**Background**

We build brushless generators. Each has a bridge of power diodes bolted to metal plates that turn with the rotor. We need a stud mount rectifier diode for this bridge: a sealed single diode whose threaded stud passes through its plate, carrying both current and heat, with a cable terminal at the other end. This version has its anode on the stud.

**Goals**

- Carry 60 A mean in half waves and block 1000 V, repeated every cycle.
- Survive one 1000 A half wave of 10 ms.
- Keep the junction at or below 150 °C with the plate at 80 °C.
- Last 5,000 starts from cold to full load.
- Stay gas-tight for the life of the generator: helium leak no more than 1e-7 cm³/s.
- Factory cost of no more than 3 euros, with fastening hardware, at 200,000 a year.

**Constraints**

- The plate is up to 3 mm thick, with a 6.6 mm clearance hole for an M6 stud. Fitters tighten to 3 N m and hold the case with an 11/16 inch spanner.
- The cable ends in a ring lug for an M4 bolt. Lug, bolt and cable end weigh 5 g, centred on the bolt. The cable is tied to the rotor but may pull 80 N along the stud's axis.
- The rotor puts up to 200 g across the stud's axis. The diode must not work loose.
- Height above the plate: 30 mm at most. Mass with hardware: 25 g at most.
- It works in a closed, dry housing, but is shipped and stored in damp air down to -40 °C.
- The generator supplies the fuse and the guards against touch.
- A failed diode is replaced whole, with hand tools.

## Design

I start with the silicon, because it sets the heat. The brief asks for 1000 V and 60 A mean. I buy a die one step up, 1200 V and 70 A, 9 mm across and 0.3 mm thick, and size the case for 70 A so that the case never limits the die. Half waves of 70 A mean are 70 x π/2 = 110 A rms. With a forward drop of 1.3 V at most, the loss is 70 x 1.3 = 91 W; at the brief's 60 A it is 78 W. The 1000 A surge is a demand on the die's area, so it goes into the purchase specification.

**Getting the heat out through a bolt**

The die sits flat over the stud, and heat leaves through the underside of a hexagon. That seat is 17 mm across, with a 6.6 mm hole in the plate beneath it: about 193 mm² of contact. I estimate 0.45 K/W from junction to seat and 0.25 K/W through a greased seat. At 78 W that is 55 K, so the junction reaches 135 °C on an 80 °C plate.

A steel base would be cheaper and stronger. Under the die I have 3.3 mm of metal. Even if the heat used the whole seat, steel at 50 W/mK gives 3.3/(0.05 x 193) = 0.34 K/W, against 0.05 for copper alloy. That adds 22 K and puts the junction at 157 °C. The base is copper. Making it 3 mm thicker would spread the heat better, but adds about 6.7 g to a 20 g diode and breaks the mass limit.

The stud has to be strong as well. I allow 3.4 N m, which gives 3.4/(0.2 x 0.006) = 2.8 kN. The weakest section is the 4.7 mm thread relief, at 163 MPa in tension and about 220 MPa with roughly half the torque twisting it. Pure copper that has been through a brazing furnace yields far below that. Chromium-zirconium copper can be quenched after brazing and aged at 470 °C to about 270 MPa, so I use it.

The stud is 11.1 mm long. A 3 mm plate, a 1.2 mm plain washer, a toothed lock washer standing 1.4 mm high and a 5.2 mm nut add up to 10.8 mm. The stud's end has a 0.8 mm chamfer, so at the thickest plate the nut still has about 4.7 mm of full thread. The lock washer's twelve twisted teeth are there to keep the nut from turning back on the rotor. All three are bought.

**A die between metals that move**

Copper grows about 17 ppm/K and silicon about 3. I put a molybdenum disc, at about 5, on each side of the die, each 0.7 mm thick. The lower one is 9.5 mm across and carries the whole die. The upper one is 8 mm, so it stays 0.5 mm inside the die's edge, where the reverse voltage is hardest to hold. Silicone poured round the stack buries that edge.

I consider clamping the stack with springs instead of soldering it, which would avoid solder fatigue. At 10 MPa the die's 64 mm² needs 640 N, held for life by the cap, plus a spring stack and its insulation. That is too many pieces for 3 euros. I solder, and accept that cycle life must be proven.

The link from the upper disc to the terminal must carry 110 A rms without pushing on the die. The copper inside is about 8.7 mm tall. It outgrows the steel case by 8.7 x 4 ppm x 125 K = 4 µm, and by another 6 µm if it runs 40 K hotter. A straight 2.6 mm post has a stiffness of about 73 kN/mm, so in a rigid case 10 µm means some 700 N on the solder. A soft copper strip, 7 x 0.6 mm and folded to an S, brings this down to an estimated 9 N. It runs at 110/4.2 = 26 A/mm² rms, which is dense, but the strip is short and ends in solid copper.

**Closing the case**

Damp storage and the leak limit rule out a moulded plastic body. A ceramic insulator would seal, but needs metallising and more brazed joints, and the price decides against it. I fuse a ring of soda-lime glass into a steel cap. The cap's roof is a heavy ring, 9.8 mm inside, 14.6 mm outside and 2.8 mm deep. Steel shrinks more than glass on cooling, so the roof squeezes the seal.

Copper cannot go straight into this glass, because it would shrink away from it. A thin tube of 430 stainless, 3.3 mm across, takes the glass, and the copper terminal is brazed only into its top. The braze lap ends 0.7 mm above the glass. Below it the pin hangs 0.15 mm clear of the tube.

The terminal is solid, with a flat eye for the M4 lug. A braided pigtail would be kinder to the seal, but at 200 g it would swing and rub, and it adds crimps.

The cap goes on last, over finished solder, so the closing joint must be quick and local. A resistance weld straight onto copper loses its heat into the base. I braze a steel ring with a raised rib to the base beforehand, and the cap's flange is welded to the rib in one pulse. A rim on the base, 13 mm across, centres both ring and cap and keeps weld splash off the die.

**Making 200,000 a year**

Turned from hexagon bar, the base would lose about 70% of its metal as chips. It is cold-headed and its thread rolled; the seat and the well are turned after brazing. Cap and terminal are also cold-formed from wire, so they have no undercuts. Ring, discs and strip are blanked from sheet, the tube is cut from drawn stock and the glass is a pressed ring. Nickel plating protects the outside and takes solder inside.

Assembly starts with the brazed, aged, turned and plated base. Lower disc, die, upper disc and strip are stacked with solder between them and reflowed together, then the silicone is poured and cured. Separately, one firing melts the glass and brazes the terminal, with a hold at 470 °C that anneals the glass and ages the copper. The cap assembly is lowered over the rim, the pin enters the strip's hole and is soldered there, and the flange is welded in dry nitrogen. Washers and nut follow.

**Check against the brief**

- 60 A mean: to be tested. The copper is sized for 70 A.
- 1000 V: to be tested on every piece. The die is rated at 1200 V, and the strip stands at least 1.6 mm from the cap in dry gas.
- 1000 A surge: to be tested on the die. The strip warms only about 2 K (5,000 A²s in 4.2 mm² of copper).
- Junction at 150 °C or less: 135 °C estimated, to be tested.
- 5,000 starts: to be tested, and my main doubt. Between lower disc and base, a 100 K swing moves the edge by 12 ppm x 100 x 4.75 mm = 6 µm across 0.05 mm of solder. That is about 11% shear at each start, which soft solder is unlikely to bear 5,000 times. Its fatigue life has to be worked out before release, and the preform made thicker to suit.
- Leak rate: to be tested.
- 3 euros: not costed. Headed parts, soldered stack and the shared firing of glass and terminal serve it.
- Plate, M6 hardware, spanner and M4 lug: met. The hexagon is 17.1 mm, the eye 4.3 mm.
- 3 N m: met, with 3.4 N m allowed. More can warp the base and crack the die.
- 80 N pull: met in the metal. It puts 27 MPa beside the eye, 41 MPa in the tube and 3 MPa of shear on the glass. I estimate that about 1% reaches the die.
- 200 g: met in the metal. Lug and flag pull about 11 N sideways. With the 80 N at the same time, about 1 mm off the axis at the lug, that makes about 185 MPa at the flag's root and 165 MPa in the tube above the glass, both below yield (270 MPa, and about 205 MPa for annealed 430). How the glass bears this bending, and whether the nut stays tight, are to be tested.
- Height: met, 25.5 mm. Mass: met, about 20 g.
- Dry housing, and storage in damp air at -40 °C: to be tested with the seal.
- Replacement with hand tools: met, with ordinary spanners.
- 200,000 a year: not shown. The processes suit it, but cycle times and furnace capacity are still to be worked out.

Two other weak spots remain. The path across the glass is only about 3.2 mm, short for this voltage by switchgear practice, so the glass must stay clean and dry. I still have to work out the creepage that the housing calls for; if it is longer, the glass ring must be wider or carry an insulating coat. And the flag starts to bend at about 40 N sideways (270 MPa x 0.83 mm³ / 5.4 mm), so its bolt needs a second spanner as a hold and its cable must stay tied.

design.py (build123d, millimetres) builds the pieces and their assembly, and ends with product, the parts list, where each made piece names the folder of its shop programs. Its other words: bodies: what moves as one, the first standing still; joins: how the copies of a body hold; joints: a tree, each at 0 in the pose drawn; followers: pushed along until they touch; order: each copy with the way it comes from, and how far; show: about six seconds of the product at work; stands: false if it is held, hung or bolted down; mounted: what a wall, door or bench holds; comes_out: pulls right out; part_of: the larger machine; in_place: wound, tied or threaded where it sits; yearly: how many are made in a year; spec: the ratings, loads, sizes and flows of such a product; tools: tool points with their payload; fills: oil, gas, sand, potting or vacuum in a vessel, not drawn.

FILE: design.py
"""Stud rectifier diode, DO-5 case, 1200 V, 70 A, anode on the stud."""
from math import cos, radians, sin, tan

from build123d import *


# Base. Heights count from the seat, the face that bears on the heat sink.
STUD_D, PITCH, STUD_L, STUD_CHAMFER = 6, 1, 11.1, 0.8  # ISO metric M6, for a 6.6 hole in the heat sink or a countersunk tapped one
NECK_D, NECK_L, NECK_R = 4.7, 1.5, 0.6  # thread relief, just under the root, with the radius of DIN 76
HEX_AF, HEX_CORNERS, HEX_H, HEX_TURN = 17.1, 19, 3.5, 30  # DO-5 (DO-203AB) outline
SEAT_CHAMFER, TOP_CHAMFER = 0.6, 0.8
COLLAR_D, BASE_H = 17, 4.5
RIM_D, RIM_H = 13, 1.2  # the rim centres ring and cap and stops the weld's splash
WELL_D, WELL_Z = 12, 3.6  # the well takes the soldering jig, and then the edge coat
POCKET_D, POCKET_Z = 9.7, 3.3  # the pocket centres the lower disc

# Weld ring
RING_D, RING_T = 16.7, 0.4
RING_BORE, RIB_D, RIB_W, RIB_CREST, RIB_H = 13.2, 15.8, 0.6, 0.1, 0.15

# Junction stack
LOWER_D, UPPER_D, DISC_T = 9.5, 8, 0.7
DIE_D, DIE_T = 9, 0.3
COAT_H = 1.3

# Inner lead, a strip folded to an S
LEAD_W, LEAD_T, LEAD_R, LEAD_HOLE = 7, 0.6, 0.5, 2.8
LOWER_FOLD, UPPER_FOLD = 1.5, 2.3  # from the axis to where each fold begins

# Cap and seal
CAP_D, CAP_TOP, FLANGE_D, FLANGE_T, SEAL_D = 14.6, 13.2, 16.9, 0.5, 9.8
SHOULDER_R, FLANGE_R, EDGE_R = 1.1, 0.3, 0.2
CAP_BORE, ROOF_R, SEAL_L = 13.2, 0.5, 2.8  # the solid roof shrinks onto the glass
MENISCUS = 0.15
TUBE_D = 3.3
TUBE_WALL, TUBE_Z, TUBE_TOP = 0.2, 10.1, 14.5  # the braze at its top lies under the plating

# Terminal
PIN_D, POINT, PIN_THROUGH = 2.6, 0.3, 0.4  # the pin hangs free in the tube and passes through the lead's top leaf
SPIGOT_D, SPIGOT_L = 2.8, 0.8  # the lap of the braze, which ends above the glass
TIP, FLAG_T, FLAG_R, ROOT_R, FLAG_TURN = 25.5, 1.1, 0.25, 0.2, 10
FLAG_WIDTHS = [(4.1, 16.6), (6.2, 18.6), (7, 22), (6.4, TIP)]  # width, height
EYE_D, EYE_Z = 4.3, 22  # ISO 273 fine clearance hole for an M4 bolt

# Fasteners
WASHER_BORE, WASHER_D, WASHER_T = 6.4, 12, 1.2  # plain washer for M6
LOCK_D, LOCK_ROOT, LOCK_T, LOCK_TURN = 11, 8.2, 0.4, -6  # bore, outside and teeth as DIN 6798 A for M6, in thinner strip
TEETH, TOOTH_W, TWIST = 12, 2.4, 25
NUT_AF, NUT_H, NUT_CHAMFER, NUT_TURN = 10, 5.2, 30, 18  # ISO 4032

DIE_Z = POCKET_Z + DISC_T
UPPER_Z = DIE_Z + DIE_T
LEAD_Z = UPPER_Z + DISC_T
LEAD_RISE = 2 * LEAD_R + LEAD_T  # from leaf to leaf
PIN_Z = LEAD_Z + 2 * LEAD_RISE - PIN_THROUGH
CAP_Z = BASE_H + RING_T + RIB_H
CAP_H = CAP_TOP - CAP_Z
GLASS_Z = CAP_TOP - SEAL_L
LOCK_H = TOOTH_W * sin(radians(TWIST)) + LOCK_T * cos(radians(TWIST))
ON_FLOOR = (Align.CENTER, Align.CENTER, Align.MIN)


def make_base():
    with BuildPart() as base:
        with BuildSketch(Plane.XZ):
            Polygon((0, 0), (COLLAR_D / 2, 0), (HEX_CORNERS / 2, SEAT_CHAMFER), (HEX_CORNERS / 2, HEX_H - TOP_CHAMFER),
                    (COLLAR_D / 2, HEX_H), (COLLAR_D / 2, BASE_H), (0, BASE_H), align=None)
        revolve(axis=Axis.Z)
        with BuildSketch():
            RegularPolygon(HEX_AF / 2, 6, major_radius=False)
        extrude(amount=BASE_H, mode=Mode.INTERSECT)
        with Locations((0, 0, BASE_H)):
            Cylinder(RIM_D / 2, RIM_H, align=ON_FLOOR)
        for d, floor in ((WELL_D, WELL_Z), (POCKET_D, POCKET_Z)):
            with Locations((0, 0, floor)):
                Cylinder(d / 2, BASE_H, align=ON_FLOOR, mode=Mode.SUBTRACT)
        with Locations((0, 0, -STUD_L)):
            Cylinder(STUD_D / 2, STUD_L, align=ON_FLOOR)
        chamfer(base.edges().sort_by(Axis.Z)[0], STUD_CHAMFER)
        with BuildSketch(Plane.XZ), Locations((NECK_D / 2, 0)):
            RectangleRounded(STUD_D, NECK_L, NECK_R, align=(Align.MIN, Align.MAX))
        revolve(axis=Axis.Z, mode=Mode.SUBTRACT)
    return base.part


def make_weld_ring():
    """The embossed rib gathers the welding current."""
    with BuildPart() as ring:
        with BuildSketch(Plane.XZ):
            with BuildLine():
                Polyline((RING_BORE / 2, 0), ((RIB_D - RIB_W) / 2, 0), ((RIB_D - RIB_CREST) / 2, RIB_H),
                         ((RIB_D + RIB_CREST) / 2, RIB_H), ((RIB_D + RIB_W) / 2, 0), (RING_D / 2, 0))
                offset(amount=RING_T, side=Side.LEFT)
            make_face()
        revolve(axis=Axis.Z)
    return ring.part


def disc(d, thickness):
    with BuildPart() as part:
        Cylinder(d / 2, thickness, align=ON_FLOOR)
    return part.part


def make_lower_disc():
    return disc(LOWER_D, DISC_T)


def make_die():
    return disc(DIE_D, DIE_T)


def make_upper_disc():
    return disc(UPPER_D, DISC_T)


def make_edge_coat():
    """Fills the well round the stack and buries the rim of the die."""
    with BuildPart() as coat:
        Cylinder(WELL_D / 2, COAT_H, align=ON_FLOOR)
        for d, z, h in ((LOWER_D, POCKET_Z, DISC_T), (DIE_D, DIE_Z, DIE_T), (UPPER_D, UPPER_Z, DISC_T)):
            with Locations((0, 0, z - WELL_Z)):
                Cylinder(d / 2, h, align=ON_FLOOR, mode=Mode.SUBTRACT)
    return coat.part


def make_inner_lead():
    """The foot lies on the stack and the top leaf takes the pin. The folds give, and keep heat growth and pull from the die."""
    end = LEAD_W / 2
    low, mid, top = (LEAD_T / 2 + k * LEAD_RISE for k in range(3))
    with BuildPart() as lead:
        with BuildSketch(Plane.XZ):
            with BuildLine():
                foot = Line((-end, low), (LOWER_FOLD, low))
                TangentArc(foot @ 1, (LOWER_FOLD, mid), tangent=foot % 1)
                leaf = Line((LOWER_FOLD, mid), (-UPPER_FOLD, mid))
                TangentArc(leaf @ 1, (-UPPER_FOLD, top), tangent=leaf % 1)
                Line((-UPPER_FOLD, top), (end, top))
                offset(amount=LEAD_T / 2)
            make_face()
        extrude(amount=end, both=True)
        for z, way in ((0, -1), (2 * LEAD_RISE, 1)):  # both ends are round about the axis
            with BuildSketch(Plane.XY.offset(z)):
                with Locations((way * end, 0)):
                    Rectangle(LEAD_W, LEAD_W)
                Circle(end, mode=Mode.SUBTRACT)
            extrude(amount=LEAD_T, mode=Mode.SUBTRACT)
        with Locations((0, 0, 2 * LEAD_RISE)):
            Cylinder(LEAD_HOLE / 2, LEAD_T, align=ON_FLOOR, mode=Mode.SUBTRACT)
    return lead.part


def make_terminal():
    """Solid copper from the lead to the lug. Its shoulder shuts the tube; its top is pressed flat and pierced."""
    side = [(w / 2, z - PIN_Z) for w, z in FLAG_WIDTHS]
    (throat, root), shoulder, half = side[0], TUBE_TOP - PIN_Z, FLAG_T / 2
    with BuildPart() as flag:
        with BuildSketch(Plane.XZ):
            with BuildLine():
                mirror(Spline(*side), Plane.YZ)
                for x, z in (side[0], side[-1]):
                    Line((-x, z), (x, z))
            make_face()
        extrude(amount=half, both=True)
        fillet(flag.edges().filter_by(GeomType.LINE, reverse=True), FLAG_R)
        with BuildSketch(Plane.XZ), Locations((0, EYE_Z - PIN_Z)):
            Circle(EYE_D / 2)
        extrude(amount=half, both=True, mode=Mode.SUBTRACT)
    with BuildPart() as terminal:
        with BuildSketch(Plane.XZ):
            with BuildLine():
                Polyline((throat, root), (throat, root + ROOT_R), (0, root + ROOT_R), (0, 0), (PIN_D / 2 - POINT, 0), (PIN_D / 2, POINT),
                         (PIN_D / 2, shoulder - SPIGOT_L), (SPIGOT_D / 2, shoulder - SPIGOT_L), (SPIGOT_D / 2, shoulder), (TUBE_D / 2, shoulder))
                TangentArc((TUBE_D / 2, shoulder), (throat, root), tangent=(0, 1))
            make_face()
        revolve(axis=Axis.Z)
        with BuildSketch(Plane.YZ):  # the jaws that press the flag; the neck spreads sideways only
            for y, z in ((half, root), (TUBE_D / 2, shoulder - ROOT_R)):
                with Locations((y, z)):
                    RectangleRounded(TIP, TIP, ROOT_R, align=(Align.MIN, Align.MIN))
            mirror(about=Plane.YZ)
        extrude(amount=TUBE_D, both=True, mode=Mode.SUBTRACT)
        add(flag.part)
    return terminal.part


def make_terminal_tube():
    """Seals to the glass and keeps the copper's expansion from it."""
    with BuildPart() as tube:
        Cylinder(TUBE_D / 2, TUBE_TOP - TUBE_Z, align=ON_FLOOR)
        Hole(TUBE_D / 2 - TUBE_WALL)
    return tube.part


def make_cap():
    """A cold-formed cup with a foot flange and a thick roof, pierced for the glass."""
    rim, wall, bore, seal, roof = FLANGE_D / 2, CAP_D / 2, CAP_BORE / 2, SEAL_D / 2, CAP_H - SEAL_L
    corners = [((bore, 0), EDGE_R), ((rim, 0), EDGE_R), ((rim, FLANGE_T), EDGE_R), ((wall, FLANGE_T), FLANGE_R),
               ((wall, CAP_H), SHOULDER_R), ((seal, CAP_H), EDGE_R), ((seal, roof), 0), ((bore, roof), ROOF_R)]
    with BuildPart() as cap:
        with BuildSketch(Plane.XZ) as section:
            Polygon(*(point for point, _ in corners), align=None)
            for point, radius in corners:
                if radius:
                    fillet(section.vertices().sort_by_distance(point)[0], radius)
        revolve(axis=Axis.Z)
    return cap.part


def make_insulator():
    """The glass as fused: it has run out to cap and tube, and sags a little between them."""
    top, bore, rim = SEAL_L - EDGE_R, TUBE_D / 2, SEAL_D / 2
    with BuildPart() as glass:
        with BuildSketch(Plane.XZ):
            with BuildLine():
                Polyline((bore, top), (bore, 0), (rim, 0), (rim, top))
                SagittaArc((rim, top), (bore, top), MENISCUS)
            make_face()
        revolve(axis=Axis.Z)
    return glass.part


def make_washer():
    with BuildPart() as washer:
        Cylinder(WASHER_D / 2, WASHER_T, align=ON_FLOOR)
        Hole(WASHER_BORE / 2)
    return washer.part


def make_lock_washer():
    with BuildPart() as tooth:
        with BuildSketch(Plane.YZ.offset(LOCK_D / 2)):
            Rectangle(TOOTH_W, LOCK_T, rotation=-TWIST)
        extrude(amount=-(LOCK_D - LOCK_ROOT + LOCK_T) / 2)
    with BuildPart() as washer:
        Cylinder(LOCK_ROOT / 2, LOCK_T)
        with PolarLocations(0, TEETH):
            add(tooth.part)
        Cylinder(LOCK_D / 2, 2 * LOCK_H, mode=Mode.INTERSECT)
        Hole(WASHER_BORE / 2)
    return washer.part


def make_nut():
    drop = NUT_AF / 2 * tan(radians(NUT_CHAMFER))
    with BuildPart() as nut:
        with BuildSketch():
            RegularPolygon(NUT_AF / 2, 6, major_radius=False, rotation=30)
        extrude(amount=NUT_H)
        with BuildSketch(Plane.XZ):
            for z, way in ((0, 1), (NUT_H, -1)):
                Polygon((NUT_AF / 2, z), (NUT_AF, z), (NUT_AF, z + way * drop), align=None)
        revolve(axis=Axis.Z, mode=Mode.SUBTRACT)
        Hole(STUD_D / 2)
    return nut.part


def at(height, turn=0):
    """A place on the axis, so far above the seat."""
    return Location((0, 0, STUD_L + height), (0, 0, turn))


if __name__ == "__main__":
    assembly = Compound(children=[
        at(0, HEX_TURN) * make_base(),  # Base-1
        at(BASE_H) * make_weld_ring(),  # Weld ring-1
        at(POCKET_Z) * make_lower_disc(),  # Lower disc-1
        at(DIE_Z) * make_die(),  # Die-1
        at(UPPER_Z) * make_upper_disc(),  # Upper disc-1
        at(LEAD_Z) * make_inner_lead(),  # Inner lead-1
        at(WELL_Z) * make_edge_coat(),  # Edge coat-1
        at(CAP_Z) * make_cap(),  # Cap-1
        at(GLASS_Z) * make_insulator(),  # Insulator-1
        at(TUBE_Z) * make_terminal_tube(),  # Terminal tube-1
        at(PIN_Z, FLAG_TURN) * make_terminal(),  # Terminal-1
        at(-WASHER_T) * make_washer(),  # Washer-1
        at(-WASHER_T - LOCK_H / 2, LOCK_TURN) * make_lock_washer(),  # Lock washer-1
        at(-WASHER_T - LOCK_H - NUT_H, NUT_TURN) * make_nut(),  # Nut-1
    ])

UP, DOWN = [0, 0, 1], [0, 0, -1]
RUN_OFF = -360 * (STUD_L - WASHER_T - LOCK_H + PITCH) / PITCH  # degrees until the nut is off
product = {
    "name": "Stud rectifier diode, DO-5, 1200 V, 70 A",
    "yearly": 200000,
    "pieces": {
        "Base": {"folder": "base", "material": "copper CuCr1Zr", "finish": "nickel",
                 "threads": [{"male": True, "d": STUD_D, "pitch": PITCH, "from": [0, 0, -STUD_L], "to": [0, 0, -NECK_L]}]},
        "Weld ring": {"folder": "weld_ring", "material": "steel DC01", "finish": "#b0764e nickel"},  # tinted by the heat of the weld
        "Lower disc": {"folder": "lower_disc", "material": "molybdenum", "finish": "nickel"},
        "Die": {"bought": "silicon rectifier chip 9 x 0.3, 1200 V, 70 A, 91 W lost", "material": "crystal silicon", "finish": "dark grey", "grams": 0.05},
        "Upper disc": {"folder": "upper_disc", "material": "molybdenum", "finish": "nickel"},
        "Inner lead": {"folder": "inner_lead", "material": "copper ETP", "finish": "nickel"},
        "Edge coat": {"folder": "edge_coat", "material": "silicone", "finish": "white rubber"},
        "Cap": {"folder": "cap", "material": "cold-heading steel C10C", "finish": "nickel"},
        "Insulator": {"folder": "insulator", "material": "soda-lime glass", "finish": "#2b2170 opaque"},
        "Terminal tube": {"folder": "terminal_tube", "material": "stainless steel 430", "finish": "nickel"},  # 18% chromium iron, a sealing alloy for soft glass
        "Terminal": {"folder": "terminal", "material": "copper CuCr1Zr", "finish": "nickel"},
        "Washer": {"bought": "plain washer M6, 6.4 x 12 x 1.2", "material": "steel DC01", "finish": "nickel"},
        "Lock washer": {"bought": "serrated lock washer M6, 6.4 x 11 x 0.4", "material": "spring steel", "finish": "nickel"},
        "Nut": {"bought": "ISO4032 M6", "finish": "nickel"},
    },
    "bodies": {"diode": ["Base-1"], "nut": ["Nut-1"], "washers": ["Washer-1", "Lock washer-1"]},
    "joins": [
        # Brazed to the headed blank near 970 C; the filler fills the rib. A gas quench and 2 h at 470 C in the same furnace
        # age the copper to 270 MPa. Only then is the base turned, and plated with its ring.
        ["Weld ring-1", "Base-1", "braze"],
        ["Lower disc-1", "Base-1", "solder"],  # the stack: one reflow of four high-lead preforms, 0.05 thick and not drawn
        ["Die-1", "Lower disc-1", "solder"],  # P side down
        ["Upper disc-1", "Die-1", "solder"],
        ["Inner lead-1", "Upper disc-1", "solder"],
        # The poured silicone cures onto what it wets, with no adhesive
        *[["Edge coat-1", wetted, "glue"] for wetted in ("Base-1", "Lower disc-1", "Die-1", "Upper disc-1")],
        # One firing melts the glass and the braze; the hold at 470 C on the way down anneals the glass and ages the terminal.
        ["Insulator-1", "Cap-1", "weld"],  # a glass ring with play, melted out to the roof's bore: a compression seal
        ["Insulator-1", "Terminal tube-1", "weld"],  # fused
        ["Terminal-1", "Terminal tube-1", "braze"],  # a ring of filler for shoulder and spigot only; the wider gap below stays empty
        ["Terminal-1", "Inner lead-1", "solder"],  # a ring of tin-antimony on the pin, reflowed in formic acid vapour while the cap is still loose
        ["Cap-1", "Weld ring-1", "weld"],  # projection weld, all round in one pulse; the rib is drawn before it collapses
    ],
    "joints": [
        {"name": "nut", "type": "screw", "on": "diode", "moves": "nut", "at": [0, 0, 0], "axis": UP, "pitch": PITCH, "range": [RUN_OFF, 0], "comes_out": True},
        {"name": "washers", "type": "slide", "on": "diode", "moves": "washers", "at": [0, 0, STUD_L], "axis": UP, "range": [-STUD_L - PITCH, 0], "comes_out": True},
    ],
    "followers": [{"joint": "washers", "between": ["Lock washer-1", "Nut-1"], "toward": -1}],
    "order": [
        {"put": ["Base-1"]},
        {"put": ["Weld ring-1"], "from": UP, "travel": 4},
        {"put": ["Lower disc-1"], "from": UP, "travel": 7},
        # For the reflow a carbon jig sits in the well: four fingers hold die and upper disc, and a peg the lead's hole, within 0.1 of the axis.
        {"put": ["Die-1"], "from": UP, "travel": 9},
        {"put": ["Upper disc-1"], "from": UP, "travel": 11},
        {"put": ["Inner lead-1"], "from": UP, "travel": 13},
        {"put": ["Edge coat-1"], "in_place": "poured"},
        {"group": "top", "steps": [  # fired on a graphite plug, which carries the glass and sets the height of the tube
            {"put": ["Cap-1"]},
            {"put": ["Insulator-1"], "from": UP, "travel": 5},
            {"group": "post", "steps": [{"put": ["Terminal-1"]}, {"put": ["Terminal tube-1"], "from": DOWN, "travel": 9}]},
            {"put": ["@post"], "from": UP, "travel": 9},
        ]},
        {"put": ["@top"], "from": UP, "travel": 20},  # the rim leads the cap, and the point of the pin finds the lead's hole
        {"put": ["Washer-1"], "from": DOWN, "travel": 13},
        {"put": ["Lock washer-1"], "from": DOWN, "travel": 16},
        {"put": ["Nut-1"], "from": DOWN, "travel": 19},
    ],
    "show": [{"move": {"nut": -5 * 360}, "seconds": 3}, {"move": {"nut": 0}, "seconds": 3}],
    "fills": [{"in": "Cap-1", "of": "nitrogen gas", "litres": 0.0006}],
    "stands": False,
    "mounted": ["Base-1"],
    "part_of": "rotating rectifier of a brushless generator",  # the case is live: the machine guards, insulates and fuses it, and ties the cable
    "spec": {
        "volts": 1200, "amps": 70, "hz": 50, "ka": 1.2,  # peak reverse voltage, mean current, and one surge of 10 ms
        "watts_lost": 91, "cooling": "conduction to the heat sink", "grams": 20,
        "size": [HEX_AF, HEX_CORNERS, STUD_L + TIP],
        "mates": [["Base-1", "stud M6"], ["Terminal-1", "lug M4"]],
        "swap": {"pull": UP, "grip": "Base-1", "release": "nut", "live": False, "tools": True},
        "loads": [{"joint": "nut", "newton_metres": 3.4},
                  {"on": "Terminal-1", "newtons": 90, "way": UP, "at": [0, 0, STUD_L + EYE_Z]}],
    },
}
